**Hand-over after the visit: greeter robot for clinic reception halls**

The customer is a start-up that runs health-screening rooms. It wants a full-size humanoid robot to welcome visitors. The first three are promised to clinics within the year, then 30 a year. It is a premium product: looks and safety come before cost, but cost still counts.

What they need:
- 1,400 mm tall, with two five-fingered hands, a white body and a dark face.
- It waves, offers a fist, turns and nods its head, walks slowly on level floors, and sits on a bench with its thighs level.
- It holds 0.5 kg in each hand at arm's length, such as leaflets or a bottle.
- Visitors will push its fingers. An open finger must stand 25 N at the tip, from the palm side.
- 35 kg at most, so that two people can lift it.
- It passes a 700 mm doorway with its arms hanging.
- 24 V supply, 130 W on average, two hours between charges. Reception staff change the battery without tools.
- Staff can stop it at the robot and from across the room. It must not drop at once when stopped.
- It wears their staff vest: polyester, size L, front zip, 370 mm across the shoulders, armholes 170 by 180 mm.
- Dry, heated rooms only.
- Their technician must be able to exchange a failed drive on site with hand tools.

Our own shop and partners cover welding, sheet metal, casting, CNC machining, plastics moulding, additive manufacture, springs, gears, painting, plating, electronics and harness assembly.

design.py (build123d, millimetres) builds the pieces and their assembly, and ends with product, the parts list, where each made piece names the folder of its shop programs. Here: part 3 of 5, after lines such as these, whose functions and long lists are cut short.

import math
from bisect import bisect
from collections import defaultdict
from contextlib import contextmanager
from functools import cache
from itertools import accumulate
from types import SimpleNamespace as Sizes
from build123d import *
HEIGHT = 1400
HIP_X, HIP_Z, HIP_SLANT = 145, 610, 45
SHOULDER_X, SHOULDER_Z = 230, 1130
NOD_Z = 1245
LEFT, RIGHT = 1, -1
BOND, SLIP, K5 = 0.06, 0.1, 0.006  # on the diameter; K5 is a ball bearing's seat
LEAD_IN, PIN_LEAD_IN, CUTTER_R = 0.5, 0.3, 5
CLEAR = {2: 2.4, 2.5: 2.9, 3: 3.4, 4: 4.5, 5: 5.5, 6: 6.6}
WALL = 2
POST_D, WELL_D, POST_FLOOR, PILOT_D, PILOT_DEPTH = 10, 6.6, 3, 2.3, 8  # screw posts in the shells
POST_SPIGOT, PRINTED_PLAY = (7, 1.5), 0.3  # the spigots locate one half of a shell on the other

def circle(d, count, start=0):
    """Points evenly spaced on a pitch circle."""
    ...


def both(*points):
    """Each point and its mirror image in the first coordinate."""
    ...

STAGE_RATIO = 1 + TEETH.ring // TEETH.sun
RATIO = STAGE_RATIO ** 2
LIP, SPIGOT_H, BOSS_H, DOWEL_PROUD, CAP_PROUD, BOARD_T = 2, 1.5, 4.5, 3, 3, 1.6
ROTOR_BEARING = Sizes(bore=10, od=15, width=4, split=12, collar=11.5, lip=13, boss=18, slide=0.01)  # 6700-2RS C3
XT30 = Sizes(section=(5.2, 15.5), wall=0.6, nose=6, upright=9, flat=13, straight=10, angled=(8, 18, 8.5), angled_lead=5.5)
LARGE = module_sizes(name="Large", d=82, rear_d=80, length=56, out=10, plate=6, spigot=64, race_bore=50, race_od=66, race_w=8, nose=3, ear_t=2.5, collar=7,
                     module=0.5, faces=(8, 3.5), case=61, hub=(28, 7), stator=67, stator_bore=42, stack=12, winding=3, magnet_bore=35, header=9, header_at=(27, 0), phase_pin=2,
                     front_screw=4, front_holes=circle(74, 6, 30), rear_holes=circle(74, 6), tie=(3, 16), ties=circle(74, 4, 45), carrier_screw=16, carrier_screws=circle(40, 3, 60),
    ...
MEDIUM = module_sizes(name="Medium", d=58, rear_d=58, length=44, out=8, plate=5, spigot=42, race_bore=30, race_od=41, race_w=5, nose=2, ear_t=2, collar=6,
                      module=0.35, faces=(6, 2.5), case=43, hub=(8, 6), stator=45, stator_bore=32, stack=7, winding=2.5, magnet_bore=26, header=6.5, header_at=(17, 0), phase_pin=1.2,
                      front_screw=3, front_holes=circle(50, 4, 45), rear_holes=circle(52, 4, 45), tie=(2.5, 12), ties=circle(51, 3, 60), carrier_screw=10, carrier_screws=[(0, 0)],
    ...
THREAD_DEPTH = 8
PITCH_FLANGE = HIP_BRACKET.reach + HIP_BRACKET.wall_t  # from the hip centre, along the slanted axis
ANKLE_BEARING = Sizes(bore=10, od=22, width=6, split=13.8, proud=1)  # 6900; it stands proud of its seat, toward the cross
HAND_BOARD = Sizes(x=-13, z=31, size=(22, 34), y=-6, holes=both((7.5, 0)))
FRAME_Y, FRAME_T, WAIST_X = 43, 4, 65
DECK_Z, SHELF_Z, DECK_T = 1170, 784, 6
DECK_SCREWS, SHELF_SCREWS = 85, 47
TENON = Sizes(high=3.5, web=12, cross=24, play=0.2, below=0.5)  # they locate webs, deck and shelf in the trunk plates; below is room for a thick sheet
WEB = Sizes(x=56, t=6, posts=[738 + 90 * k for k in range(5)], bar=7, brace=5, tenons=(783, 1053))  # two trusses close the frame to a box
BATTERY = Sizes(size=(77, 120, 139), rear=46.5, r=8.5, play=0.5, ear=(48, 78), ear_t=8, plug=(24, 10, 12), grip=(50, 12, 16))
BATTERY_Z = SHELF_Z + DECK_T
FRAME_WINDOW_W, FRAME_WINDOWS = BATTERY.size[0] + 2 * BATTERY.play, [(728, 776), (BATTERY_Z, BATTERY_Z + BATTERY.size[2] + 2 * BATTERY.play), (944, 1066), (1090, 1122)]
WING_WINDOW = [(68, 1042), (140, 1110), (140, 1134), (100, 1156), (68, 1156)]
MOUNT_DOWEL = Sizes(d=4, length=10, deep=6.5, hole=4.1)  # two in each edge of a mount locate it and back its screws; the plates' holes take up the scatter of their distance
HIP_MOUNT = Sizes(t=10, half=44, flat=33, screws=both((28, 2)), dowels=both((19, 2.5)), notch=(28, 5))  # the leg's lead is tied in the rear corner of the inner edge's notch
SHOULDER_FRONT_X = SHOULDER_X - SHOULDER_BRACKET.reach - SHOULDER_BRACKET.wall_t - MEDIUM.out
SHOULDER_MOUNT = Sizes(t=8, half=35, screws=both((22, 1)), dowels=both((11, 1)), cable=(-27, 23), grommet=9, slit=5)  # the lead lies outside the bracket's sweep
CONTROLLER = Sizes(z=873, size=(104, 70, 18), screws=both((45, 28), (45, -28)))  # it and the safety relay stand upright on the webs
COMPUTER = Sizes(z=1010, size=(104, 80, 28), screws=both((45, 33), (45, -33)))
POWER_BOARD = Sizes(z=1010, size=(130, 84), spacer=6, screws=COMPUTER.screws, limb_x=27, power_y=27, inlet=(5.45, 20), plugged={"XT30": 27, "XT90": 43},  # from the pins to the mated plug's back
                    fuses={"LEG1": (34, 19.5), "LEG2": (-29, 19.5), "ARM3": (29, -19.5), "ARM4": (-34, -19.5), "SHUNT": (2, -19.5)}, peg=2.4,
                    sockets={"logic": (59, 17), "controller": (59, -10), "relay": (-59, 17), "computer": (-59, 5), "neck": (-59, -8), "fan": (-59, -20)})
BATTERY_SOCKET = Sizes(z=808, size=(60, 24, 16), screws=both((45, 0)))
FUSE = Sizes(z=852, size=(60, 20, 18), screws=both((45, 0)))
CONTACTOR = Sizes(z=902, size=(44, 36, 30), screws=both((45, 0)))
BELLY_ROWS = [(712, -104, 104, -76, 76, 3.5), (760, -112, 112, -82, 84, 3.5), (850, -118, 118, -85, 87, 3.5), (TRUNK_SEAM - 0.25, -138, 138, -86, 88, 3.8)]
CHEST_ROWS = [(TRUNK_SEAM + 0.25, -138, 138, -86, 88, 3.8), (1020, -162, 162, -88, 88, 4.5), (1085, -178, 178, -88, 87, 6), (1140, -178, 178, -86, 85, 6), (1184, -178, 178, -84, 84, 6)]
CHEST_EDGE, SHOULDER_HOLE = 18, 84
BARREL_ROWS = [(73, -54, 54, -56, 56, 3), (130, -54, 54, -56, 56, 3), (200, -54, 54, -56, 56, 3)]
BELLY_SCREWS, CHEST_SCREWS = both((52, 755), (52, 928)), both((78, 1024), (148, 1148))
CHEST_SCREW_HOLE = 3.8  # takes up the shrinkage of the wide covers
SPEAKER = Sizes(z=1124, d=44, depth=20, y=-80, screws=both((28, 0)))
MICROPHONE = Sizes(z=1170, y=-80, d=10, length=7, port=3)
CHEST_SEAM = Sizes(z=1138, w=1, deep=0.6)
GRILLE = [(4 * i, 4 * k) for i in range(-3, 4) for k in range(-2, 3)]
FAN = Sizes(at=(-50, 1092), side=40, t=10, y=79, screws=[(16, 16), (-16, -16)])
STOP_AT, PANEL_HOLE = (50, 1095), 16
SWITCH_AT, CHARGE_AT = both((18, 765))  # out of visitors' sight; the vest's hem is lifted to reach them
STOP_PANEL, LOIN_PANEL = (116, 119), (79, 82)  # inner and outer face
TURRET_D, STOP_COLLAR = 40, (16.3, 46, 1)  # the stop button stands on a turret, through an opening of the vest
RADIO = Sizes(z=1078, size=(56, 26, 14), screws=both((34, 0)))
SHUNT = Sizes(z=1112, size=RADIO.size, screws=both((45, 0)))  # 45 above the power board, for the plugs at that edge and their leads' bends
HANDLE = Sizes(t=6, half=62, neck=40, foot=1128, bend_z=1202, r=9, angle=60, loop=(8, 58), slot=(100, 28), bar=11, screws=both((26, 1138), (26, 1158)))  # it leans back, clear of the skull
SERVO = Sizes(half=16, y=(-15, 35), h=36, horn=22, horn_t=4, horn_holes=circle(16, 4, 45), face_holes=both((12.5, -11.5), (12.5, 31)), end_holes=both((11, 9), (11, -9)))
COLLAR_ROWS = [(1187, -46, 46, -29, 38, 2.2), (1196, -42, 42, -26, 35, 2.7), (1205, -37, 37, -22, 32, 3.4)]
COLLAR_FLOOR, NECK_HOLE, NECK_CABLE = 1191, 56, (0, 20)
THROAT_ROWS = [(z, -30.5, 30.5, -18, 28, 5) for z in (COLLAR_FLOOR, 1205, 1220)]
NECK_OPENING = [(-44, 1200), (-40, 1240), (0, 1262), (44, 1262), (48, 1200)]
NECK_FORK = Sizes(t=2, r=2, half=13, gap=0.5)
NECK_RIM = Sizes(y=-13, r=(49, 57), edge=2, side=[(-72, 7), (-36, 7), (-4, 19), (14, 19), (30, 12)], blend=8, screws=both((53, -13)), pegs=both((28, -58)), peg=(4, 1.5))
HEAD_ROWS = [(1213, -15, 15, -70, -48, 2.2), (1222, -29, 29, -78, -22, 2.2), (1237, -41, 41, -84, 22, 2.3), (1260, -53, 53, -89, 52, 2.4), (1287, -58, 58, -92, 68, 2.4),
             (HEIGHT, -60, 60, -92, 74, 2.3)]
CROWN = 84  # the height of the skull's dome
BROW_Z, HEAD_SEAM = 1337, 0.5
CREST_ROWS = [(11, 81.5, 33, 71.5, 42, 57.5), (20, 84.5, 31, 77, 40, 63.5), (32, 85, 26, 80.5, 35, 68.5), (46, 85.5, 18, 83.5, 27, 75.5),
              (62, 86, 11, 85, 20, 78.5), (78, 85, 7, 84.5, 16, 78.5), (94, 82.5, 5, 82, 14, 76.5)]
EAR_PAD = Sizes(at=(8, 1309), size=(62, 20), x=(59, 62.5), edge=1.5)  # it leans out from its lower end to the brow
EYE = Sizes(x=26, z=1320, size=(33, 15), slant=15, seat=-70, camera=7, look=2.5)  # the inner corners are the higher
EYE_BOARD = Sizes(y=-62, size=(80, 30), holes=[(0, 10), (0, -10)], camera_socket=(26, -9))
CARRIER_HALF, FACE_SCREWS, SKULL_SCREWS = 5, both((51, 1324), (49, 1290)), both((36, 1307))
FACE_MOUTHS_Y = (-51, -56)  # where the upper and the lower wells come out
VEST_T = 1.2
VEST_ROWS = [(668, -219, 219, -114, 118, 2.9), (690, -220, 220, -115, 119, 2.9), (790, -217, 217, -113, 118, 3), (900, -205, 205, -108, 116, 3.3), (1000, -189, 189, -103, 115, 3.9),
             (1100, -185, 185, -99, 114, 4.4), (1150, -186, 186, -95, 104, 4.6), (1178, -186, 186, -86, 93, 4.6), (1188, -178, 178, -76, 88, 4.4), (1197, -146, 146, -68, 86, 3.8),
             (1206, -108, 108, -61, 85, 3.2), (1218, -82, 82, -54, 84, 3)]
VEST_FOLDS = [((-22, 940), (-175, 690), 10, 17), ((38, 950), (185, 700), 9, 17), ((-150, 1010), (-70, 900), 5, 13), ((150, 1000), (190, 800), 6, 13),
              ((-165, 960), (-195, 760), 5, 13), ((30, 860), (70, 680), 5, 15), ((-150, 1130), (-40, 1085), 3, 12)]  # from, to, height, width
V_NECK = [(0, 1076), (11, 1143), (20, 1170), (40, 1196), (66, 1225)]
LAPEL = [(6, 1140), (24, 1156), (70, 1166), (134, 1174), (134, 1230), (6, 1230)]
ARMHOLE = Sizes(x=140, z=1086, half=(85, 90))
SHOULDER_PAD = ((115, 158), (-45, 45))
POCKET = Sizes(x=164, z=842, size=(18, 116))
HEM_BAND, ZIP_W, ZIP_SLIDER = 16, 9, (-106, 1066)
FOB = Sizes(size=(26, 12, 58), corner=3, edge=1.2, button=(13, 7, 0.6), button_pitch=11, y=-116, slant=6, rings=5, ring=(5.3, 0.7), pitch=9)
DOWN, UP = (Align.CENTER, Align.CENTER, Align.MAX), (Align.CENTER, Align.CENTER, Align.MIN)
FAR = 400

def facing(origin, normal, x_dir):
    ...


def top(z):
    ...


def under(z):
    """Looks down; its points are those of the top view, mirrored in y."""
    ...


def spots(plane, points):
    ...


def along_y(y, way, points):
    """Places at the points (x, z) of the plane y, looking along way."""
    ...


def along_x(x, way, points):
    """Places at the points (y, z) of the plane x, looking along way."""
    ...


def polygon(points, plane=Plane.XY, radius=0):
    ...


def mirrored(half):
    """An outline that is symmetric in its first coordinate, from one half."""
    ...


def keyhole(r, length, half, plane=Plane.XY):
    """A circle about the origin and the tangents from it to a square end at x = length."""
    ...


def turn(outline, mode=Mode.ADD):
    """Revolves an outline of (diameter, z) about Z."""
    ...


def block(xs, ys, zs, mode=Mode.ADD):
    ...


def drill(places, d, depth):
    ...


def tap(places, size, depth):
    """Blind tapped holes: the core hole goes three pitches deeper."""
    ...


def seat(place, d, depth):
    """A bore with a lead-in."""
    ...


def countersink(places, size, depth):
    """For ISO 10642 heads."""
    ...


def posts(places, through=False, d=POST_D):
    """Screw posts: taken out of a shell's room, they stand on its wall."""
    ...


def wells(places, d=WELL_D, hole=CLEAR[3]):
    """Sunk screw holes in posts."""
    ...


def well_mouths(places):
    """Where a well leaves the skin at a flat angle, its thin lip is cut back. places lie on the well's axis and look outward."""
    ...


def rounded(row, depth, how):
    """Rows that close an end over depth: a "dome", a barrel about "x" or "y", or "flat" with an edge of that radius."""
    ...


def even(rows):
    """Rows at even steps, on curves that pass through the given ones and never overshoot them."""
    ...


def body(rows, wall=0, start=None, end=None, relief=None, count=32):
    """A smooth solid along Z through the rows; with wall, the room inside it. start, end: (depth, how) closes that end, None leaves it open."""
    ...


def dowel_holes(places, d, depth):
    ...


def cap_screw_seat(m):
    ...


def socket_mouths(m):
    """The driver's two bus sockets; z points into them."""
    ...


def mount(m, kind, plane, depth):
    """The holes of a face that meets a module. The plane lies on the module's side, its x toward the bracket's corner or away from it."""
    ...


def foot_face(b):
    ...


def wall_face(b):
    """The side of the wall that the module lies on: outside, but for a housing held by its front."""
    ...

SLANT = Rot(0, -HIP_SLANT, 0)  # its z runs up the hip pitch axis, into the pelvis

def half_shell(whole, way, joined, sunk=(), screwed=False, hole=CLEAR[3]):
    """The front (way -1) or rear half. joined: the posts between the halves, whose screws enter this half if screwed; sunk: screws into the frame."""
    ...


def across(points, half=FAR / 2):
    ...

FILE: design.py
def make_hand_board():
    h = HAND_BOARD
    with BuildPart() as part:
        Box(*h.size, BOARD_T, align=UP)
        with Locations((0, 0, BOARD_T)):
            Box(8, 8, 1.2, align=UP)
            with Locations((0, -12), (0, 12)):
                Box(12, 5, 4, align=UP)
        drill(spots(top(BOARD_T), [(x, -z) for x, z in h.holes]), CLEAR[2], BOARD_T)
    return part.part


# ================================================================ trunk
PELVIS = Pos(HIP_X, 0, HIP_Z) * SLANT
HIP_MOUNT_AT = PELVIS * under(PITCH_FLANGE + LARGE.out).location  # in the module's place
SHOULDER_MOUNT_AT = facing((SHOULDER_FRONT_X, 0, SHOULDER_Z), (1, 0, 0), (0, 0, 1)).location
FRAME_FACE = FRAME_Y + FRAME_T


def on_plate(at, points):
    """The robot's (X, Z) of points (x, z) of a mount, on both sides."""
    return both(*[(p.X, p.Z) for p in ((at * Pos(x, 0, z)).position for x, z in points)])


MOUNT_SCREWS = on_plate(HIP_MOUNT_AT, HIP_MOUNT.screws) + on_plate(SHOULDER_MOUNT_AT, SHOULDER_MOUNT.screws)
MOUNT_DOWELS = on_plate(HIP_MOUNT_AT, HIP_MOUNT.dowels) + on_plate(SHOULDER_MOUNT_AT, SHOULDER_MOUNT.dowels)
CROSS_SCREWS = both((DECK_SCREWS, DECK_Z + DECK_T / 2), (SHELF_SCREWS, SHELF_Z + DECK_T / 2), *[(WEB.x + WEB.t / 2, z) for z in WEB.posts])
BATTERY_SCREWS = both((BATTERY.ear[0], BATTERY_Z + BATTERY.ear[1]))


def unit_screws(unit):
    return [(x, unit.z + z) for x, z in unit.screws]


def make_trunk_plate():
    """Front and rear alike; its x and y are the robot's X and Z."""
    edge, crown, t = SHOULDER_FRONT_X + MEDIUM.plate + 1, DECK_Z + DECK_T + 2, TENON
    low, high = sorted(on_plate(HIP_MOUNT_AT, both((HIP_MOUNT.flat, LARGE.plate + 1)))[::2])
    outline = [(0, low[1] + low[0]), low, high, (WAIST_X, 737), (WAIST_X, 985), (edge, SHOULDER_Z - 34), (edge, SHOULDER_Z + 30), (DECK_SCREWS + 15, crown)]
    with BuildPart() as part:
        extrude(polygon(mirrored(outline), radius=3), FRAME_T)
        with BuildSketch():
            for start, end in FRAME_WINDOWS:
                with Locations((0, (start + end) / 2)):
                    RectangleRounded(FRAME_WINDOW_W, end - start, 8)
            for s in (1, -1):
                add(polygon([(s * x, z) for x, z in WING_WINDOW], radius=8))
            with Locations(*both(*[(WEB.x + WEB.t / 2, z) for z in WEB.tenons])):
                Rectangle(WEB.t + t.play, t.web + t.play)
            with Locations((0, SHELF_Z - t.below), (0, DECK_Z - t.below)):
                Rectangle(t.cross + t.play, 2 * DECK_T, align=(Align.CENTER, Align.MIN))
        extrude(amount=FRAME_T, mode=Mode.SUBTRACT)
        face = top(FRAME_T)
        drill(spots(face, MOUNT_SCREWS), CLEAR[4], FRAME_T)
        drill(spots(face, MOUNT_DOWELS), MOUNT_DOWEL.hole, FRAME_T)
        drill(spots(face, CROSS_SCREWS), CLEAR[3], FRAME_T)
        drill(spots(face, BELLY_SCREWS + CHEST_SCREWS + [p for unit in (COMPUTER, RADIO, SHUNT, BATTERY_SOCKET, FUSE, CONTACTOR) for p in unit_screws(unit)]), 3, FRAME_T)
        drill(spots(face, HANDLE.screws + BATTERY_SCREWS), 4, FRAME_T)
    return part.part


def make_trunk_web():
    """Its x and y are the robot's Z and Y."""
    w, inside = WEB, FRAME_Y - WEB.bar
    with BuildPart() as part:
        with BuildSketch():
            with Locations(((w.posts[0] + w.posts[-1]) / 2, 0)):
                Rectangle(w.posts[-1] - w.posts[0] + w.bar, 2 * FRAME_Y)
            with Locations(*[(z, 0) for z in w.tenons]):
                Rectangle(TENON.web, 2 * (FRAME_Y + TENON.high))
            for k, (low, high) in enumerate(zip(w.posts, w.posts[1:])):
                low, high, y, half = low + w.bar / 2, high - w.bar / 2, inside * (-1) ** k, w.brace / math.sqrt(2)
                for a, b, s in ((low, high, 1), (high, low, -1)):
                    add(polygon([(a + s * half, s * y), (b, s * y), (b, math.copysign(inside - half, -s * y))], radius=4), mode=Mode.SUBTRACT)
        extrude(amount=w.t)
        for way in (1, -1):
            tap(along_y(way * FRAME_Y, way, [(z, w.t / 2) for z in w.posts]), 3, 8)
        drill(spots(top(w.t), [(CONTROLLER.z + z, y) for z, y in CONTROLLER.screws]), 3, w.t)
    return part.part


def mount_dowels(h):
    return [p for way in (1, -1) for p in along_y(way * FRAME_Y, way, h.dowels)]


def mount_edges(h):
    for way in (1, -1):
        tap(along_y(way * FRAME_Y, way, h.screws), 4, 9)
    dowel_holes(mount_dowels(h), MOUNT_DOWEL.d, MOUNT_DOWEL.deep + 1.5)

def make_hip_mount():
    """The module's front lies on z = 0, in a recess."""
    h, t, (wide, deep) = HIP_MOUNT, LARGE.plate, HIP_MOUNT.notch
    with BuildPart() as part:
        extrude(polygon(mirrored([(h.flat, -FRAME_Y), (h.half, -22), (h.half, 22), (h.flat, FRAME_Y)]), top(t), 4), -h.t)
        drill([under(t - h.t).location], LARGE.d + 1, h.t - t)
        with BuildSketch(top(t)), Locations((-h.half, 0)):
            SlotOverall(wide, 2 * deep, rotation=90)
        extrude(amount=-t, mode=Mode.SUBTRACT)
        block((-h.half, 0), (-wide / 2, wide / 2), (t - h.t, 0), Mode.SUBTRACT)
        mount(LARGE, "front", under(0), t)
        countersink(spots(top(t), LARGE.front_holes), LARGE.front_screw, t)
        mount_edges(h)
    return part.part


def make_shoulder_mount():
    h, t = SHOULDER_MOUNT, MEDIUM.plate
    with BuildPart() as part:
        with BuildSketch(top(t)):
            RectangleRounded(2 * h.half, 2 * FRAME_Y, 4)
            with Locations(*[(h.cable[0], s * h.cable[1]) for s in (1, -1)]):  # the lead is laid in from the edge
                Circle(h.grommet / 2, mode=Mode.SUBTRACT)
                Rectangle(h.half, h.slit, align=(Align.MAX, Align.CENTER), mode=Mode.SUBTRACT)
        extrude(amount=-h.t)
        drill([under(t - h.t).location], MEDIUM.d + 1, h.t - t)
        mount(MEDIUM, "front", under(0), t)
        mount_edges(h)
    return part.part


def make_grommet():
    """Slit, to be clipped round the finished lead."""
    d, length = SHOULDER_MOUNT.grommet, SHOULDER_MOUNT.t
    with BuildPart() as part:
        turn([(d - 3, 1), (d + 2, 1), (d + 2, 0), (d + BOND, 0), (d + BOND, -length), (d - 3, -length)])
        block((0, d), (-0.2, 0.2), (-length, 1), Mode.SUBTRACT)
    return part.part


def cross_plate(screws_x):
    with BuildSketch() as outline:
        RectangleRounded(2 * screws_x + 16, 2 * FRAME_Y, 3)
        Rectangle(TENON.cross, 2 * (FRAME_Y + TENON.high))
    extrude(outline.sketch, DECK_T)
    for way in (1, -1):
        tap(along_y(way * FRAME_Y, way, both((screws_x, DECK_T / 2))), 3, 8)


def make_deck():
    with BuildPart() as part:
        cross_plate(DECK_SCREWS)
        with BuildSketch(), Locations((-52, 0), (52, 0)):
            RectangleRounded(56, 62, 8)
        extrude(amount=DECK_T, mode=Mode.SUBTRACT)
        drill([Pos(0, 0, DECK_T)], SERVO.horn + 3, DECK_T)
        drill(spots(top(DECK_T), SERVO.face_holes), CLEAR[2.5], DECK_T)
    return part.part


def make_shelf():
    with BuildPart() as part:
        cross_plate(SHELF_SCREWS)
        with BuildSketch():
            RectangleRounded(60, 62, 8)
        extrude(amount=DECK_T, mode=Mode.SUBTRACT)
    return part.part


def handle_loop():
    """The part beyond the bend, in the flat; y = 0 is the bend's end."""
    h, (start, end) = HANDLE, HANDLE.loop
    with BuildSketch() as loop:
        with Locations((0, (start + end) / 2)):
            RectangleRounded(2 * h.half, end - start, 16)
        Rectangle(2 * h.neck, end / 2, align=(Align.CENTER, Align.MIN))
        fillet([v for v in loop.vertices() if abs(abs(v.X) - h.neck) < 0.01 and abs(v.Y - start) < 0.01], 5)
        with Locations((0, end - h.bar - h.slot[1] / 2)):
            RectangleRounded(*h.slot, 10, mode=Mode.SUBTRACT)
    return loop.sketch


def handle_foot():
    h = HANDLE
    with BuildSketch() as foot:
        with Locations((0, h.foot)):
            Rectangle(2 * h.neck, h.bend_z - h.foot, align=(Align.CENTER, Align.MIN))
        fillet(foot.vertices().group_by(Axis.Y)[0], 6)
        with Locations(*h.screws):
            Circle(CLEAR[4] / 2, mode=Mode.SUBTRACT)
    return foot.sketch


def make_handle():
    """The lifting loop behind the neck; its x and y are the robot's X and Z."""
    h = HANDLE
    bend = Axis((0, h.bend_z, -h.r), (-1, 0, 0))
    with BuildPart() as part:
        extrude(handle_foot(), h.t)
        revolve(part.faces().sort_by(Axis.Y)[-1], bend, h.angle)
        extrude(handle_loop().moved(Pos(0, h.bend_z)).rotate(bend, h.angle), h.t)
    return part.part


def make_battery():
    """It slides in from the front onto its socket, and two thumb screws through its ears hold it."""
    b, (w, d, h) = BATTERY, BATTERY.size
    with BuildPart() as part:
        block((-w / 2, w / 2), (b.rear - d, b.rear), (0, h))
        fillet(part.edges().filter_by(Axis.Y), b.r)
        with BuildSketch(Plane.XZ.offset(FRAME_FACE)), Locations((0, b.ear[1])):
            SlotCenterToCenter(2 * b.ear[0], 16)
        extrude(amount=b.ear_t)
        drill(along_y(-FRAME_FACE, 1, both(b.ear)), CLEAR[4], b.ear_t)
        with Locations((0, b.rear + b.plug[1] / 2, BATTERY_SOCKET.z - BATTERY_Z)):
            Box(*b.plug)
        with Locations((0, b.rear - d - b.grip[1] / 2, b.ear[1])):
            Box(*b.grip)
            with Locations((0, 2, 0)):
                Box(b.grip[0] - 8, b.grip[1] - 4, b.grip[2], mode=Mode.SUBTRACT)
    return part.part


def make_battery_socket():
    (w, deep, h), case = BATTERY.plug, make_boxed_unit(BATTERY_SOCKET)
    with BuildPart() as part:
        add(case)
        Box(w + 2 * SLIP, h + 2 * SLIP, deep, align=UP, mode=Mode.SUBTRACT)
        chamfer([edge for edge in part.edges().group_by(Axis.Z)[0] if edge.center().length < w / 2 + 1 and abs(edge.center().Y) < h / 2 + 1], 1)
    return part.part


def make_thumb_screw():
    with BuildPart() as part:
        turn([(0, -12), (3, -12), (4, -11.5), (4, 0), (8, 0), (8, 6), (15, 6), (16, 6.5), (16, 9), (15, 9.5), (0, 9.5)])
    return part.part


def case_width(unit):
    return min(unit.size[0], 2 * unit.screws[0][0] - 12)


def make_boxed_unit(unit, fins=0):
    """A cased electric unit on a 3 mm base with screw holes; its sockets lie along both long sides."""
    (w, d, h), span, case = unit.size, unit.screws[0][0], case_width(unit)
    with BuildPart() as part:
        with BuildSketch():
            RectangleRounded(max(w, 2 * span + 10), d if len(unit.screws) > 2 else 14, 3)
        extrude(amount=3)
        Box(case, d, h, align=UP)
        if fins:
            with Locations((0, 0, h)), GridLocations(case / (fins + 1), 0, fins, 1):
                Box(3, d, 6, align=DOWN, mode=Mode.SUBTRACT)
        with Locations((0, 0, 8)), GridLocations(case / 3, d, 3, 2):
            Box(case / 5, 4, 6)
        drill(spots(top(3), unit.screws), CLEAR[3], 3)
    return part.part


def make_board(board, holes, extra=()):
    with BuildPart() as part:
        with BuildSketch():
            RectangleRounded(*board.size, 3)
        extrude(amount=BOARD_T)
        drill(spots(top(BOARD_T), holes), 3.2, BOARD_T)
        for point, d in extra:
            drill(spots(top(BOARD_T), [point]), d, BOARD_T)
    return part.part


def make_power_board():
    return make_board(POWER_BOARD, POWER_BOARD.screws, [(p, POWER_BOARD.peg) for p in POWER_BOARD.fuses.values()])


EYE_CAMERAS, EYE_LEAD_HOLE = both((EYE.x, EYE.look)), 6


def make_eye_board():
    return make_board(EYE_BOARD, EYE_BOARD.holes, [(p, EYE_LEAD_HOLE) for p in EYE_CAMERAS])


def make_speaker():
    s = SPEAKER
    with BuildPart() as part:
        turn([(0, 5), (s.d - 6, 0), (s.d, 0), (s.d, 4), (s.d - 4, 6), (s.d - 4, s.depth), (0, s.depth)])
        with BuildSketch():
            SlotOverall(2 * s.screws[0][0] + 9, 9)
            Circle(s.d / 2 - 1, mode=Mode.SUBTRACT)
        extrude(amount=2)
        drill(spots(top(2), s.screws), CLEAR[2], 2)
    return part.part


def make_fan(rotor):
    f = FAN
    with BuildPart() as part:
        if rotor:
            turn([(0, 2.2), (3, 2.2), (3, 2.4), (16, 2.4), (16, f.t - 1), (0, f.t - 1)])
            with Locations((0, 0, 5.7)), PolarLocations(12.5, 7):
                Box(11, 7, 0.8, rotation=(35, 0, 0))
        else:
            with BuildSketch():
                RectangleRounded(f.side, f.side, 3)
            extrude(amount=f.t)
            drill([Pos(0, 0, f.t)], f.side - 2, f.t)
            Cylinder(8, 2, align=UP)
            with PolarLocations(13.5, 3):
                Box(12, 2.5, 2, align=UP)
            drill(spots(top(f.t), f.screws), CLEAR[3], f.t)
    return part.part


STOP_HEAD = [(21, 0), (21, 3), (12, 3), (12, 7), (28, 7), (28, 11), (20, 14), (0, 15)]
SWITCH_HEAD = [(19, 0), (19, 1), (17, 2), (12, 2), (12, 3), (0, 3)]
CHARGE_HEAD = [(19, 0), (19, 2), (PANEL_HOLE, 2), (PANEL_HOLE, 7), (12.5, 7), (12.5, -3), (0, -3)]


def make_panel_unit(head):
    """16 mm panel mounting; the panel lies from z = -3 to 0."""
    with BuildPart() as part:
        turn([(0, -28), (PANEL_HOLE - 0.2, -28), (PANEL_HOLE - 0.2, -12), (PANEL_HOLE, -12), (PANEL_HOLE, 0), *head])
    return part.part


def panel_holes(panel, points):
    drill(along_y(FAR / 2, 1, points), PANEL_HOLE + 0.3, FAR / 2 - panel[0] + 1)
    drill(along_y(FAR / 2, 1, points), 24, FAR / 2 - panel[1])


def make_panel_nut():
    with BuildPart() as part:
        with BuildSketch():
            RegularPolygon(10, 6, major_radius=False)
            Circle(PANEL_HOLE / 2, mode=Mode.SUBTRACT)
        extrude(amount=3)
    return part.part


def cover_screws(way, points):
    return along_y(way * FRAME_FACE, way, points)


def belly_body(wall):
    barrel = PELVIS * body(BARREL_ROWS, wall)
    return body(BELLY_ROWS, wall, start=(20, "flat")).fuse(barrel).fuse(barrel.mirror(Plane.YZ))


@cache
def belly_cover():
    skin, room = belly_body(0), belly_body(WALL).cut(*posts(cover_screws(1, BELLY_SCREWS) + cover_screws(-1, BELLY_SCREWS)))
    room = room.cut(*posts(along_y(LOIN_PANEL[0], 1, [SWITCH_AT, CHARGE_AT]), d=32))
    with BuildPart() as part:
        add(skin)
        add(room, mode=Mode.SUBTRACT)
        panel_holes(LOIN_PANEL, [SWITCH_AT, CHARGE_AT])
    return part.part


def make_belly(way):
    half, (w, _, h), (x, z) = half_shell(belly_cover(), way, (), cover_screws(way, BELLY_SCREWS)), BATTERY.size, BATTERY.ear
    with BuildPart() as part:
        add(half)
        if way < 0:  # the battery's way
            with BuildSketch(Plane.XZ.offset(FRAME_FACE)):
                with Locations((0, BATTERY_Z + h / 2)):
                    RectangleRounded(w + 3, h + 3, BATTERY.r + 1.5)
                with Locations((0, BATTERY_Z + z)):
                    SlotCenterToCenter(2 * x, 34)
            extrude(amount=FAR, mode=Mode.SUBTRACT)
    return part.part


def speaker_screws():
    return along_y(SPEAKER.y, -1, unit_screws(SPEAKER))


def fan_screws():
    return along_y(FAN.y, 1, [(FAN.at[0] + x, FAN.at[1] - z) for x, z in FAN.screws])


def microphone_place():
    """Its back; z looks out of the chest."""
    return along_y(MICROPHONE.y + MICROPHONE.length, -1, [(0, MICROPHONE.z)])[0]


CHEST_TOP = rounded(CHEST_ROWS[-1], -CHEST_EDGE, "flat")[0][0]


def chest_body(wall):
    return body(CHEST_ROWS, wall, end=(CHEST_EDGE, "flat"))


@cache
def chest_cover():
    skin = chest_body(0)
    room = chest_body(WALL).cut(*posts(cover_screws(1, CHEST_SCREWS) + cover_screws(-1, CHEST_SCREWS)), *posts(speaker_screws() + fan_screws(), d=7),
                                *posts([p * Rot(180, 0, 0) for p in neck_rim_screws()]), *posts([microphone_place()], d=MICROPHONE.d + 2 * WALL), *posts(along_y(80, 1, [STOP_AT]), d=TURRET_D))
    with BuildPart() as part:
        add(skin)
        add(room, mode=Mode.SUBTRACT)
        drill(along_x(FAR / 2, 1, [(0, SHOULDER_Z)]), SHOULDER_HOLE, FAR)
        drill([Pos(0, 0, NOD_Z)], NECK_HOLE, NOD_Z - DECK_Z)
    return part.part


def make_chest_front():
    half, core, m, s = half_shell(chest_cover(), -1, (), cover_screws(-1, CHEST_SCREWS), hole=CHEST_SCREW_HOLE), chest_body(CHEST_SEAM.deep), MICROPHONE, CHEST_SEAM
    with BuildPart() as seam:
        block((-ARMHOLE.x, ARMHOLE.x), (-FAR, 0), (s.z - s.w / 2, s.z + s.w / 2))
        add(core, mode=Mode.SUBTRACT)
    with BuildPart() as part:
        add(half)
        add(seam.part, mode=Mode.SUBTRACT)
        seat(microphone_place() * Rot(180, 0, 0), m.d + 0.2, m.length)
        drill([microphone_place() * Rot(180, 0, 0)], m.port, 20)
        drill(along_y(-100, -1, [(x, SPEAKER.z + z) for x, z in GRILLE]), 2.5, 22)
        drill([p * Rot(180, 0, 0) for p in speaker_screws()], 1.7, 5)
        drill(neck_rim_screws(), CLEAR[3], POST_FLOOR)
        drill(spots(top(CHEST_TOP), NECK_RIM.pegs), NECK_RIM.peg[0] + PRINTED_PLAY, POST_FLOOR)
    return part.part


def make_chest_back():
    half = half_shell(chest_cover(), 1, (), cover_screws(1, CHEST_SCREWS), hole=CHEST_SCREW_HOLE)
    with BuildPart() as part:
        add(half)
        block((-HANDLE.neck - 1, HANDLE.neck + 1), (0, FRAME_FACE + HANDLE.t + 1), (DECK_Z, NOD_Z), Mode.SUBTRACT)
        with BuildSketch(facing((FAN.at[0], FAN.y, FAN.at[1]), (0, 1, 0), (1, 0, 0))), GridLocations(0, 5, 1, 5):
            SlotOverall(26, 3)
        extrude(amount=20, mode=Mode.SUBTRACT)
        drill([p * Rot(180, 0, 0) for p in fan_screws()], PILOT_D, 6.5)
        with Locations(*along_y(STOP_PANEL[1], 1, [STOP_AT])):
            Cylinder(TURRET_D / 2, STOP_PANEL[1] - 81, align=DOWN)
        drill(along_y(STOP_PANEL[0], 1, [STOP_AT]), TURRET_D - 2 * WALL, 45)
        drill(along_y(STOP_PANEL[1], 1, [STOP_AT]), PANEL_HOLE + 0.3, 5)
    return part.part


# ================================================================ neck and head
def servo_end_holes():
    return along_y(SERVO.y[1], 1, [(x, z - SERVO.h / 2) for x, z in SERVO.end_holes])


def servo_horn_holes():
    return spots(top(SERVO.horn_t), SERVO.horn_holes) + spots(under(-SERVO.h - SERVO.horn_t), SERVO.horn_holes)


def make_servo_case():
    """The horn's side is z = 0."""
    s = SERVO
    with BuildPart() as part:
        block((-s.half, s.half), s.y, (-s.h, 0))
        chamfer(part.edges().filter_by(Axis.Z), 2)
        drill([Location()], 8 + SLIP, s.h)
        drill(spots(top(0), s.face_holes) + servo_end_holes(), 2.5, 5.5)
    return part.part


def make_servo_horn():
    """The horn, the output shaft and the idler opposite."""
    s = SERVO
    with BuildPart() as part:
        turn([(0, s.horn_t), (s.horn, s.horn_t), (s.horn, 0.2), (8, 0.2), (8, -s.h - 0.2), (s.horn, -s.h - 0.2), (s.horn, -s.h - s.horn_t), (0, -s.h - s.horn_t)])
        drill(servo_horn_holes(), 3, s.horn_t)
    return part.part


HORN_Z = DECK_Z + SERVO.horn_t
FORK_INSIDE = SERVO.h / 2 + SERVO.horn_t


def make_neck_collar():
    skin, room = body(COLLAR_ROWS), body(COLLAR_ROWS, WALL)
    with BuildPart() as hollow:
        add(room)
        split(bisect_by=top(COLLAR_FLOOR))
    with BuildPart() as part:
        add(skin)
        add(hollow.part, mode=Mode.SUBTRACT)
        with Locations((0, 0, HORN_Z)):
            Cylinder(SERVO.horn / 2 + 1, COLLAR_FLOOR - HORN_Z - 1, align=UP)
        drill(spots(top(COLLAR_FLOOR), SERVO.horn_holes), CLEAR[3], COLLAR_FLOOR - HORN_Z)
        drill([Pos(*NECK_CABLE, COLLAR_FLOOR)], 10, 5)
    return part.part


def neck_rim_screws():
    """From inside the chest cover, on pads under its top."""
    return spots(under(CHEST_TOP - POST_FLOOR), [(x, -y) for x, y in NECK_RIM.screws])


def make_neck_rim():
    """The dark guard round the turning collar. It is open behind, so that it comes off with the chest cover."""
    n, (inner, outer), (peg, high) = NECK_RIM, NECK_RIM.r, NECK_RIM.peg
    with BuildPart() as part:
        with BuildSketch(top(CHEST_TOP)), Locations((0, n.y + outer)):
            SlotCenterToCenter(2 * outer, 2 * outer, rotation=90)
            SlotCenterToCenter(2 * outer, 2 * inner, rotation=90, mode=Mode.SUBTRACT)
        extrude(amount=outer)
        with BuildSketch(facing((0, 0, CHEST_TOP), (1, 0, 0), (0, 1, 0))) as side:
            add(polygon([(n.side[0][0], 0), *n.side, (n.side[-1][0], 0)]))
            fillet([v for v in side.vertices() if v.Y > 1 and v.X > -outer], n.blend)
        extrude(amount=FAR, both=True, mode=Mode.INTERSECT)
        fillet(part.edges().filter_by_position(Axis.Z, CHEST_TOP + 1, HEIGHT), n.edge)
        with Locations(*spots(top(CHEST_TOP), n.pegs)):
            Cone(peg / 2 - LEAD_IN, peg / 2, high, align=DOWN)
        drill(neck_rim_screws(), PILOT_D, POST_FLOOR + PILOT_DEPTH - 0.5)
    return part.part


def make_throat():
    """The dark sleeve round the neck fork."""
    skin, room = body(THROAT_ROWS), body(THROAT_ROWS, WALL)
    with BuildPart() as part:
        add(skin)
        add(room, mode=Mode.SUBTRACT)
    return part.part


def make_neck_cheek():
    """One side of the neck's fork, standing on z = 0."""
    f, high = NECK_FORK, NOD_Z - COLLAR_FLOOR
    with BuildPart() as part:
        with BuildSketch(Plane.XZ):
            RectangleRounded(2 * (FORK_INSIDE + f.t), 4 * high, f.r + f.t, align=(Align.CENTER, Align.MIN))
            with Locations((0, f.t)):
                RectangleRounded(2 * FORK_INSIDE, 4 * high, f.r, align=(Align.CENTER, Align.MIN), mode=Mode.SUBTRACT)
        extrude(amount=f.half, both=True)
        extrude(keyhole(f.half, high + 1, f.half, facing((0, 0, high), (1, 0, 0), (0, 0, -1))), FAR / 2, both=True, mode=Mode.INTERSECT)
        split(bisect_by=Plane.YZ.offset(f.gap))
        drill(spots(top(f.t), SERVO.horn_holes), CLEAR[3], f.t)
        drill(across([(y, high + z) for y, z in SERVO.horn_holes]), CLEAR[3], FAR)
    return part.part


CARRIER_Z = NOD_Z + SERVO.y[1]


def carrier_screws():
    return spots(top(CARRIER_Z + 4), [(z, x) for x, z in SERVO.end_holes])


def make_head_carrier():
    with BuildPart() as part:
        extrude(polygon(mirrored([(44, CARRIER_Z), (54, CARRIER_Z + 8), (55.5, BROW_Z - 8), (44, BROW_Z - 8), (26, CARRIER_Z + 16)]), Plane.XZ, 3), CARRIER_HALF, both=True)
        block((-17, 17), (-SERVO.half, SERVO.half), (CARRIER_Z, CARRIER_Z + 4))
        drill(carrier_screws(), CLEAR[2.5], 4)
        drill(along_y(CARRIER_HALF, 1, FACE_SCREWS + SKULL_SCREWS), PILOT_D, 2 * CARRIER_HALF)
    return part.part


@cache
def head_body(wall):
    return body(HEAD_ROWS, wall, end=(CROWN, "dome"))


def crest():
    middle, outlines = (0, sum(HEAD_ROWS[-1][3:5]) / 2, HEIGHT - CROWN), []
    for rise, ridge, half, edge, foot_half, foot in CREST_ROWS:
        corners = [(Pos(middle) * Rot(-rise, 0, 0) * Pos(x, -r)).position for x, r in mirrored([(foot_half, foot), (half, edge), (0, ridge)])]
        outlines.append(Wire([Edge.make_three_point_arc(*corners[1:4]), *[Edge.make_line(corners[k], corners[k + 1]) for k in (-2, -1, 0)]]))
    return Solid.make_loft(outlines)


def face_screws():
    return along_y(-CARRIER_HALF, -1, FACE_SCREWS)


def skull_screws():
    return along_y(CARRIER_HALF, 1, SKULL_SCREWS)


def eye_board_screws():
    return along_y(EYE_BOARD.y, 1, [(x, EYE.z + z) for x, z in EYE_BOARD.holes])


def eye_prism(x, grow, y):
    """From y to the front."""
    with BuildPart() as part:
        with BuildSketch(facing((x, y, EYE.z), (0, -1, 0), (1, 0, 0))):
            Ellipse(EYE.size[0] / 2 + grow, EYE.size[1] / 2 + grow, rotation=-math.copysign(EYE.slant, x))
        extrude(amount=60)
    return part.part


@cache
def head_shell():
    skin = head_body(0).fuse(crest())
    room = head_body(WALL) & Solid.make_box(FAR, FAR, FAR, Plane((-FAR / 2, -FAR / 2, HEAD_ROWS[0][0] + 3)))
    room = room.cut(*posts(face_screws() + skull_screws(), d=9), *posts([p * Rot(180, 0, 0) for p in eye_board_screws()], d=7), *[eye_prism(s * EYE.x, 2, EYE.seat + 3) for s in (1, -1)])
    with BuildPart() as part:
        add(skin)
        add(room, mode=Mode.SUBTRACT)
        extrude(polygon(NECK_OPENING, Plane.YZ, 6), FORK_INSIDE + 8, both=True, mode=Mode.SUBTRACT)
    return part.part


def make_mask():
    whole, lenses, windows = head_shell(), [eye_prism(s * EYE.x, 0.1, EYE.seat) for s in (1, -1)], [eye_prism(s * EYE.x, -2, EYE.seat + 4) for s in (1, -1)]
    with BuildPart() as part:
        add(whole)
        block((-FAR, FAR), (-FAR, -CARRIER_HALF), (0, BROW_Z - HEAD_SEAM), Mode.INTERSECT)
        add(lenses + windows, mode=Mode.SUBTRACT)
        drill(along_y(EYE.seat, -1, both((EYE.x, EYE.z + EYE.look))), EYE.camera + 2 + PRINTED_PLAY, 4)
        wells(face_screws(), 6)
        well_mouths([along_x(x, x, [(FACE_MOUTHS_Y[k // 2], z)])[0] for k, (x, z) in enumerate(FACE_SCREWS)])
        drill(eye_board_screws(), PILOT_D, 9)
    return part.part


def make_skull():
    whole, room, pad = head_shell(), head_body(WALL / 2), EAR_PAD
    ends = [(x, pad.at[1] + s * (pad.size[0] / 2 + 1)) for x, s in zip(pad.x, (-1, 1))]
    with BuildPart() as ears:
        with BuildSketch(Plane.YZ), Locations(pad.at):
            SlotOverall(*pad.size, rotation=90)
        extrude(amount=FAR, both=True)
        extrude(polygon(mirrored(ends), Plane.XZ), FAR, both=True, mode=Mode.INTERSECT)
        fillet([edge for k in (0, -1) for edge in ears.faces().sort_by(Axis.X)[k].edges()], pad.edge)
        add(room, mode=Mode.SUBTRACT)
    with BuildPart() as part:
        add(whole)
        add(ears.part)
        block((-FAR, FAR), (-FAR, HEAD_SEAM - CARRIER_HALF), (0, BROW_Z), Mode.SUBTRACT)
        wells(skull_screws(), 6)
    return part.part


@cache
def make_eye_lens():
    head, prism = head_body(0), eye_prism(EYE.x, 0, EYE.seat)
    with BuildPart() as part:
        add(prism)
        add(head, mode=Mode.INTERSECT)
        drill(along_y(EYE.seat, 1, [(EYE.x, EYE.z + EYE.look)]), EYE.camera + 0.2, 40)
    return part.part


def make_camera():
    """It looks along +z."""
    with BuildPart() as part:
        turn([(0, -2), (EYE.camera + 2, -2), (EYE.camera + 2, 0), (EYE.camera, 0), (EYE.camera, 16.5), (EYE.camera - 2, 17.5), (0, 17.5)])
    return part.part


# ================================================================ vest
def folds(x, y, z):
    """How far the cloth's folds stand out."""
    lift = 0
    for a, b, height, width in VEST_FOLDS:
        a, b, p = Vector(a), Vector(b), Vector(x, z)
        t = min(max((p - a).dot(b - a) / (b - a).length ** 2, 0), 1)
        lift += height * math.sin(math.pi * (0.05 + 0.85 * t)) * math.exp(-((p - a - (b - a) * t).length / width) ** 2)
    return lift


def on_chain(k):
    """The place of the zip's eye (0), of each ring below it, and of the fob's eye."""
    return Pos(0, FOB.y, ZIP_SLIDER[1] - 5) * Rot(0, -FOB.slant, 0) * Pos(0, 0, -k * FOB.pitch) * Rot(0, 0, 90 * (k % 2 == 0)) * Rot(90, 0, 0)


def make_zip_slider():
    y, z = ZIP_SLIDER
    with BuildPart() as part:
        extrude(polygon(mirrored([(2.5, z - 5), (4, z + 8)]), Plane.XZ.offset(-y), 1), 7)
        with Locations(on_chain(0)):
            Torus(*FOB.ring)
    return part.part


def make_chain_ring():
    with BuildPart() as part:
        Torus(*FOB.ring)
    return part.part


def make_vest():
    """Body, lapels, pocket welts, hem band and zip, sewn into one garment."""
    outside, inside, proud, turned_down = (body(VEST_ROWS, wall, relief=folds, count=96) for wall in (0, VEST_T, -3, -8))
    hem = VEST_ROWS[0][0]
    with BuildPart() as trim:
        with BuildSketch(Plane.XZ.offset(20)):
            for s in (1, -1):
                with Locations((s * POCKET.x, POCKET.z)):
                    Rectangle(*POCKET.size)
            add(polygon(mirrored([(FAR, hem + 2), (FAR, hem + HEM_BAND), (ZIP_W / 2, hem + HEM_BAND), (ZIP_W / 2, V_NECK[0][1] + 4)])))
        extrude(amount=FAR)
        add(proud, mode=Mode.INTERSECT)
    with BuildPart() as collar:
        for s in (1, -1):
            extrude(polygon([(s * x, z) for x, z in LAPEL], Plane.XZ.offset(20)), FAR)
        add(turned_down, mode=Mode.INTERSECT)
    with BuildPart() as room:
        add(inside)
        for s in (1, -1):
            block([s * x for x in SHOULDER_PAD[0]], SHOULDER_PAD[1], (CHEST_TOP, HEIGHT), Mode.SUBTRACT)
    with BuildPart() as part:
        add(outside)
        add(trim.part)
        add(collar.part)
        block((-ZIP_W / 2, ZIP_W / 2), (ZIP_SLIDER[0], -60), (ZIP_SLIDER[1] - 6, ZIP_SLIDER[1] + 9))
        add(room.part, mode=Mode.SUBTRACT)
        extrude(polygon(mirrored(V_NECK), Plane.XZ), FAR, mode=Mode.SUBTRACT)
        drill(along_y(FAR / 2, 1, [STOP_AT]), STOP_COLLAR[1] + 4, FAR / 2)  # hemmed round the stop button
        for s in (1, -1):
            with BuildSketch(facing((s * ARMHOLE.x, 0, ARMHOLE.z), (s, 0, 0), (0, 1, 0))):
                RectangleRounded(2 * ARMHOLE.half[0], 2 * ARMHOLE.half[1], 60)
            extrude(amount=FAR, mode=Mode.SUBTRACT)
    return part.part


FOB_EYE = Pos(0, 0, FOB.size[2] / 2 + 1) * Rot(0, 0, 90) * Rot(90, 0, 0)


def make_fob():
    w, t, h = FOB.size
    with BuildPart() as part:
        with BuildSketch(Plane.XZ):
            RectangleRounded(w, h, FOB.corner)
        extrude(amount=t / 2, both=True)
        chamfer(part.edges().filter_by(Axis.Y, reverse=True), FOB.edge)
        with BuildSketch(Plane.XZ.offset(t / 2)), GridLocations(0, FOB.button_pitch, 1, 4):
            RectangleRounded(*FOB.button[:2], 1.5)
        extrude(amount=FOB.button[2])
        with Locations(FOB_EYE):
            Torus(*FOB.ring)
    return part.part


# ================================================================ putting it together
PLACES, BODIES, SOCKETS, MOTORS = defaultdict(list), defaultdict(list), {}, {}
JOINS, JOINTS, STOPS, COUPLES, LOOPS, DRIVES, TOOLS, CABLES, GROUPS, STEPS = [], [], [], [], [], [], [], [], [], [[]]
SIDE = {LEFT: "left", RIGHT: "right"}
FLIP = Rot(180, 0, 0)
DRIVER_WAY = 60
BLACK, RED, YELLOW = "black rubber", "red plastic", "yellow plastic"
RED_PAIR = (RED, "black plastic")
SERVO_CORES, BUS_CORES = (*RED_PAIR, YELLOW), (*RED_PAIR, YELLOW, "black plastic")  # supply and signal; supply and the CAN pair
X, Y, Z = Vector(1, 0, 0), Vector(0, 1, 0), Vector(0, 0, 1)


def plain(v):
    return [round(c, 4) for c in v]


class Link:
    """A body and its frame. Places on it are given as on the left side, and mirrored on the right."""

    def __init__(self, name, frame, side=LEFT):
        self.name, self.frame, self.side = name, frame, side

    def on(self, side):
        return Link(self.name, self.frame, side)

    def at(self, place, even="y"):
        """even: the axis in which the piece is symmetric, or "x" for one that is drawn mirrored."""
        if self.side == LEFT:
            return self.frame * place
        p = Plane(place)
        origin, x_dir, z_dir = (Vector(-v.X, v.Y, v.Z) for v in (p.origin, p.x_dir, p.z_dir))
        return self.frame * facing(origin, z_dir, x_dir if even == "y" else -x_dir).location

    def point(self, p, place=Location()):
        return self.at(place * Pos(p)).position

    def way(self, v, place=Location()):
        return (self.point(v, place) - self.point((0, 0, 0), place)).normalized()

    def put(self, piece, place=Location(), way=None, travel=0, even="y"):
        """Adds a copy. With travel it is a step of the order too, and comes from way, as the piece sees it."""
        PLACES[piece].append(self.at(place, even))
        name = f"{piece}-{len(PLACES[piece])}"
        BODIES[self.name].append(name)
        if travel is not None:
            bring([name], way and self.way(way, place), travel)
        return name

    def handed(self, piece, place=Location(), way=None, travel=0):
        return self.put(f"{SIDE[self.side].capitalize()} {piece}", place, way, travel, "x")

    def screws(self, kind, size, length, places, lift=0):
        """Screws that go in along their own axes; those that lie alike share a step."""
        steps = defaultdict(list)
        for place in places:
            steps[tuple(plain(self.way(Z, place)))].append(self.put(f"Screw {kind} {'M' * (kind != 'TAPPING')}{size:g}x{length:g}", place * Pos(0, 0, lift), travel=None))
        for way, names in steps.items():
            bring(names, way, DRIVER_WAY)

    def shell_screws(self, joined=(), sunk=()):
        self.screws("ISO7380", 3, 8, sunk, POST_FLOOR)
        self.screws("TAPPING", 2.9, 9.5, joined, POST_FLOOR)

    def joint(self, name, body, place, axis, value=0, limits=None, kind="hinge"):
        """The link that turns or slides on this one, standing at value."""
        prefix = f"{SIDE[self.side]} " * (not name.startswith(("neck", "left", "right", "fan")))
        move = Pos(Vector(axis) * value) if kind == "slide" else Location((0, 0, 0), tuple(axis), value)
        link = Link(prefix + body, self.at(place * move, "x"), self.side)
        link.joint_name, link.parent, link.axis = prefix + name, self.name, self.way(axis, place) * (1 if kind == "slide" else self.side)
        JOINTS.append({"name": link.joint_name, "type": kind, "on": self.name, "moves": link.name, "at": plain(link.frame.position), "axis": plain(link.axis),
                       **({"range": [round(v - value, 2) for v in limits]} if limits else {})})
        return link


def bring(names, way=None, travel=0):
    STEPS[-1].append({"put": names, **({"from": plain(way), "travel": travel} if way else {})})


@contextmanager
def aside(name):
    """What is put inside this block is built aside first, as a group."""
    STEPS.append([])
    yield ["@" + name]
    GROUPS.append({"group": name, "steps": STEPS.pop()})


def join(how, *pairs):
    JOINS.extend([a, b, how] for a, b in pairs)


def drive(link, by, rated, peak, speed, **more):
    DRIVES.append({"joint": link.joint_name, "by": by, "rated": rated, "peak": peak, "speed": speed, **more})


def module_place(m, kind, face, clock=0):
    """Where a module lies on a face whose z looks at it."""
    return face * {"flange": Pos(0, 0, m.out) * FLIP, "front": FLIP, "rear": Pos(0, 0, m.length)}[kind] * Rot(0, 0, clock)

def module(m, fixed, at, output, out_at, moving, speed=None, peak=None):
    """Builds one joint module aside. fixed and output are the links of its housings and its flange; moving is the one that its joint moves."""
    name, n, back, b = moving.joint_name, m.name, -Z, ROTOR_BEARING
    rotor, middle = (fixed.joint(f"{name} {part}", f"{name} {part}", at, Z) for part in ("rotor", "first stage"))
    rear, dowel = fixed.way(back, at), f"Dowel {m.pin}x{2 * m.pin + 4}"
    with aside(f"{name} rotor") as rotor_group:
        shaft = rotor.put(f"{n} rotor shaft")
        ring = rotor.put(f"{n} rotor", way=back, travel=25)
        for z, way in ((m.z_rotor - b.width, -rear), (m.z_floor - b.width, rear)):
            inner, outer = rotor.put("Rotor bearing inner ring", Pos(0, 0, z), travel=None), fixed.put("Rotor bearing outer ring", at * Pos(0, 0, z), travel=None)
            bring([inner, outer], way, 12)
            join("press", (inner, shaft))
        sun = rotor.put(f"{n} reducer sun", way=Z, travel=12)
    with aside(f"{name} motor") as motor_group:
        housing = fixed.put(f"{n} motor housing", at)
        stator = fixed.put(f"{n} stator", at, Z, 40)
        fixed.put("Wave washer", at * Pos(0, 0, m.z_floor - b.width), Z, 40)
        key = fixed.put(dowel, at * Pos(*m.key, m.z_collar - m.pin - 0.5), Z, 8)
    with aside(f"{name} module") as group:
        fixed.put(f"{n} bearing housing", at)
        bring([output.put(f"{n} bearing inner ring", out_at, travel=None), fixed.put(f"{n} bearing outer ring", at, travel=None)], rear, 14)
        flange = output.put(f"{n} flange", out_at, Z, 14)
        case, carrier, stage = fixed.put(f"{n} reducer case", at, travel=None), output.put(f"{n} reducer carrier", out_at, travel=None), middle.put(f"{n} reducer stage", travel=None)
        bring([case, carrier, stage], rear, 14)
        output.screws("ISO4762", 4, m.carrier_screw, [out_at * p for p in spots(top(m.z_carrier_screw), m.carrier_screws)])
        bring(rotor_group, rear, 30)
        bring(motor_group, rear, 40)
        fixed.screws("ISO4762", *m.tie, [at * p for p in spots(top(m.z_tie), m.ties)])
        pins = [output.put(dowel, out_at * p, travel=None) for p in spots(top(m.out + DOWEL_PROUD - 2 * m.pin - 4), m.dowels)]
        bring(pins, output.way(Z, out_at), 14)
        target = rotor.put("Encoder target", Pos(0, 0, m.z_target), back, 14)
        magnet = output.put("Output magnet", out_at * Pos(0, 0, m.z_plate - 2.4), back, 14)
        driver = fixed.put(f"{n} driver", at, back, 14)
        fixed.put(f"{n} cap", at, back, 14)
        fixed.screws("ISO4762", 2.5, 8, [at * p for p in spots(under(cap_screw_seat(m)), m.cap_holes)])
    join("press", (sun, shaft), (key, housing), *[(pin, flange) for pin in pins])
    join("glue", (stator, housing), (ring, shaft), (target, shaft), (magnet, carrier))
    sense = math.copysign(1, rotor.axis.dot(moving.axis)) * (1 if output is moving else -1)
    for link, ratio, part in ((rotor, RATIO, sun), (middle, STAGE_RATIO, stage)):
        COUPLES.append({"follows": link.joint_name, "drive": name, "ratio": ratio * sense, "between": [part, carrier], "unit": True})
    MOTORS[name], SOCKETS[name] = [stator, ring], Sizes(link=fixed, driver=driver, flat=m.flat_sockets, at={end: at * mouth for end, mouth in socket_mouths(m).items()})
    if speed:
        drive(moving, MOTORS[name], min(m.rated, peak or m.peak), peak or m.peak, speed)
    return group


def plug_in(moving, ends=(1, -1)):
    """The plugs of the leads that come to a module and go on from it. They are held by their contacts"""
    s = SOCKETS[moving.joint_name]
    for at in (s.at[end] for end in ends):
        if s.flat:  # laid into the cap's window, then pushed home
            plug = s.link.put("Bus plug", at, travel=None)
            STEPS[-1].append({"put": [plug], "path": [plain(s.link.way(-Z, at) * (XT30.nose + 1)), plain(s.link.way(-X, at) * 6)]})
        else:
            plug = s.link.put("Angled bus plug", at, -Z, XT30.nose + 1)
        join("press", (plug, s.driver))


def fasten(link, m, kind, face, t):
    """The screws of a bracket's face, which is t thick."""
    pattern = {"flange": m.flange_holes, "front": m.front_holes, "rear": m.rear_holes}[kind]
    size = {"flange": m.flange_screw, "front": m.front_screw, "rear": 3}[kind]
    length = max(n for n in (10, 12, 14, 16) if n - t <= (m.out - 0.5 if kind == "flange" else THREAD_DEPTH - 1))
    link.screws("ISO4762" if size == 5 or kind == "rear" else "ISO7380", size, length, [face * p for p in spots(under(-t), pattern)])


def cable(d, finish, start, end, way=(), plug=0):
    """start, end: (link, place), the lead leaving along the place's z. way: (link, point) between them. Several finishes are as many single cores.
    plug: how far the lead runs straight from its start, through a plug that is not drawn"""
    stops = [(link, link.point((0, 0, 0), place)) for link, place in ((start[0], start[1] * Pos(0, 0, plug)), *[(link, Pos(p)) for link, p in way], end)]
    chords = [(b - a).normalized() for (_, a), (_, b) in zip(stops, stops[1:])]
    headings = [start[0].way(Z, start[1]), *[(u + v).normalized() for u, v in zip(chords, chords[1:])], end[0].way(-Z, end[1])]
    if plug:
        stops, headings = [(start[0], start[0].point((0, 0, 0), start[1])), *stops], [headings[0], *headings]
    cores = [finish] if isinstance(finish, str) else finish
    core_d = round(d * {1: 1, 2: 0.5, 3: 0.45, 4: 0.41}[len(cores)], 2)
    for colour, (u, v) in zip(cores, circle(d - core_d, len(cores))):
        aside_of, through = start[0].way(X, start[1]), []
        for (link, p), heading in zip(stops, headings):
            aside_of = (aside_of - heading * aside_of.dot(heading)).normalized()
            through.append([link.name, plain(p + aside_of * u + heading.cross(aside_of) * v), plain(heading)])
        CABLES.append({"d": core_d, "finish": colour, "through": through})


def faces(b, at):
    return at * foot_face(b).location, at * wall_face(b).location


def ankle_bearing(outer_link, outer_at, inner_link, inner_at, seat_piece):
    """Bonded into its seat, whose mouth is z = 0."""
    drop = Pos(0, 0, ANKLE_BEARING.proud - ANKLE_BEARING.width)
    outer, inner = outer_link.put("Ankle bearing outer ring", outer_at * drop, travel=None), inner_link.put("Ankle bearing inner ring", inner_at * drop, travel=None)
    bring([outer, inner], outer_link.way(Z, outer_at), 8)
    join("glue", (outer, seat_piece))
    return inner


def hip_angles(lean):
    """The pitch, roll and yaw that lean the thigh straight forward."""
    lean, slant = math.radians(lean), math.radians(HIP_SLANT)
    return (math.degrees(math.atan2(math.sin(lean), math.cos(lean) * math.sin(slant))), HIP_SLANT - math.degrees(math.acos(math.cos(lean) * math.cos(slant))),
            -math.degrees(math.atan(math.sin(lean) / math.tan(slant))))
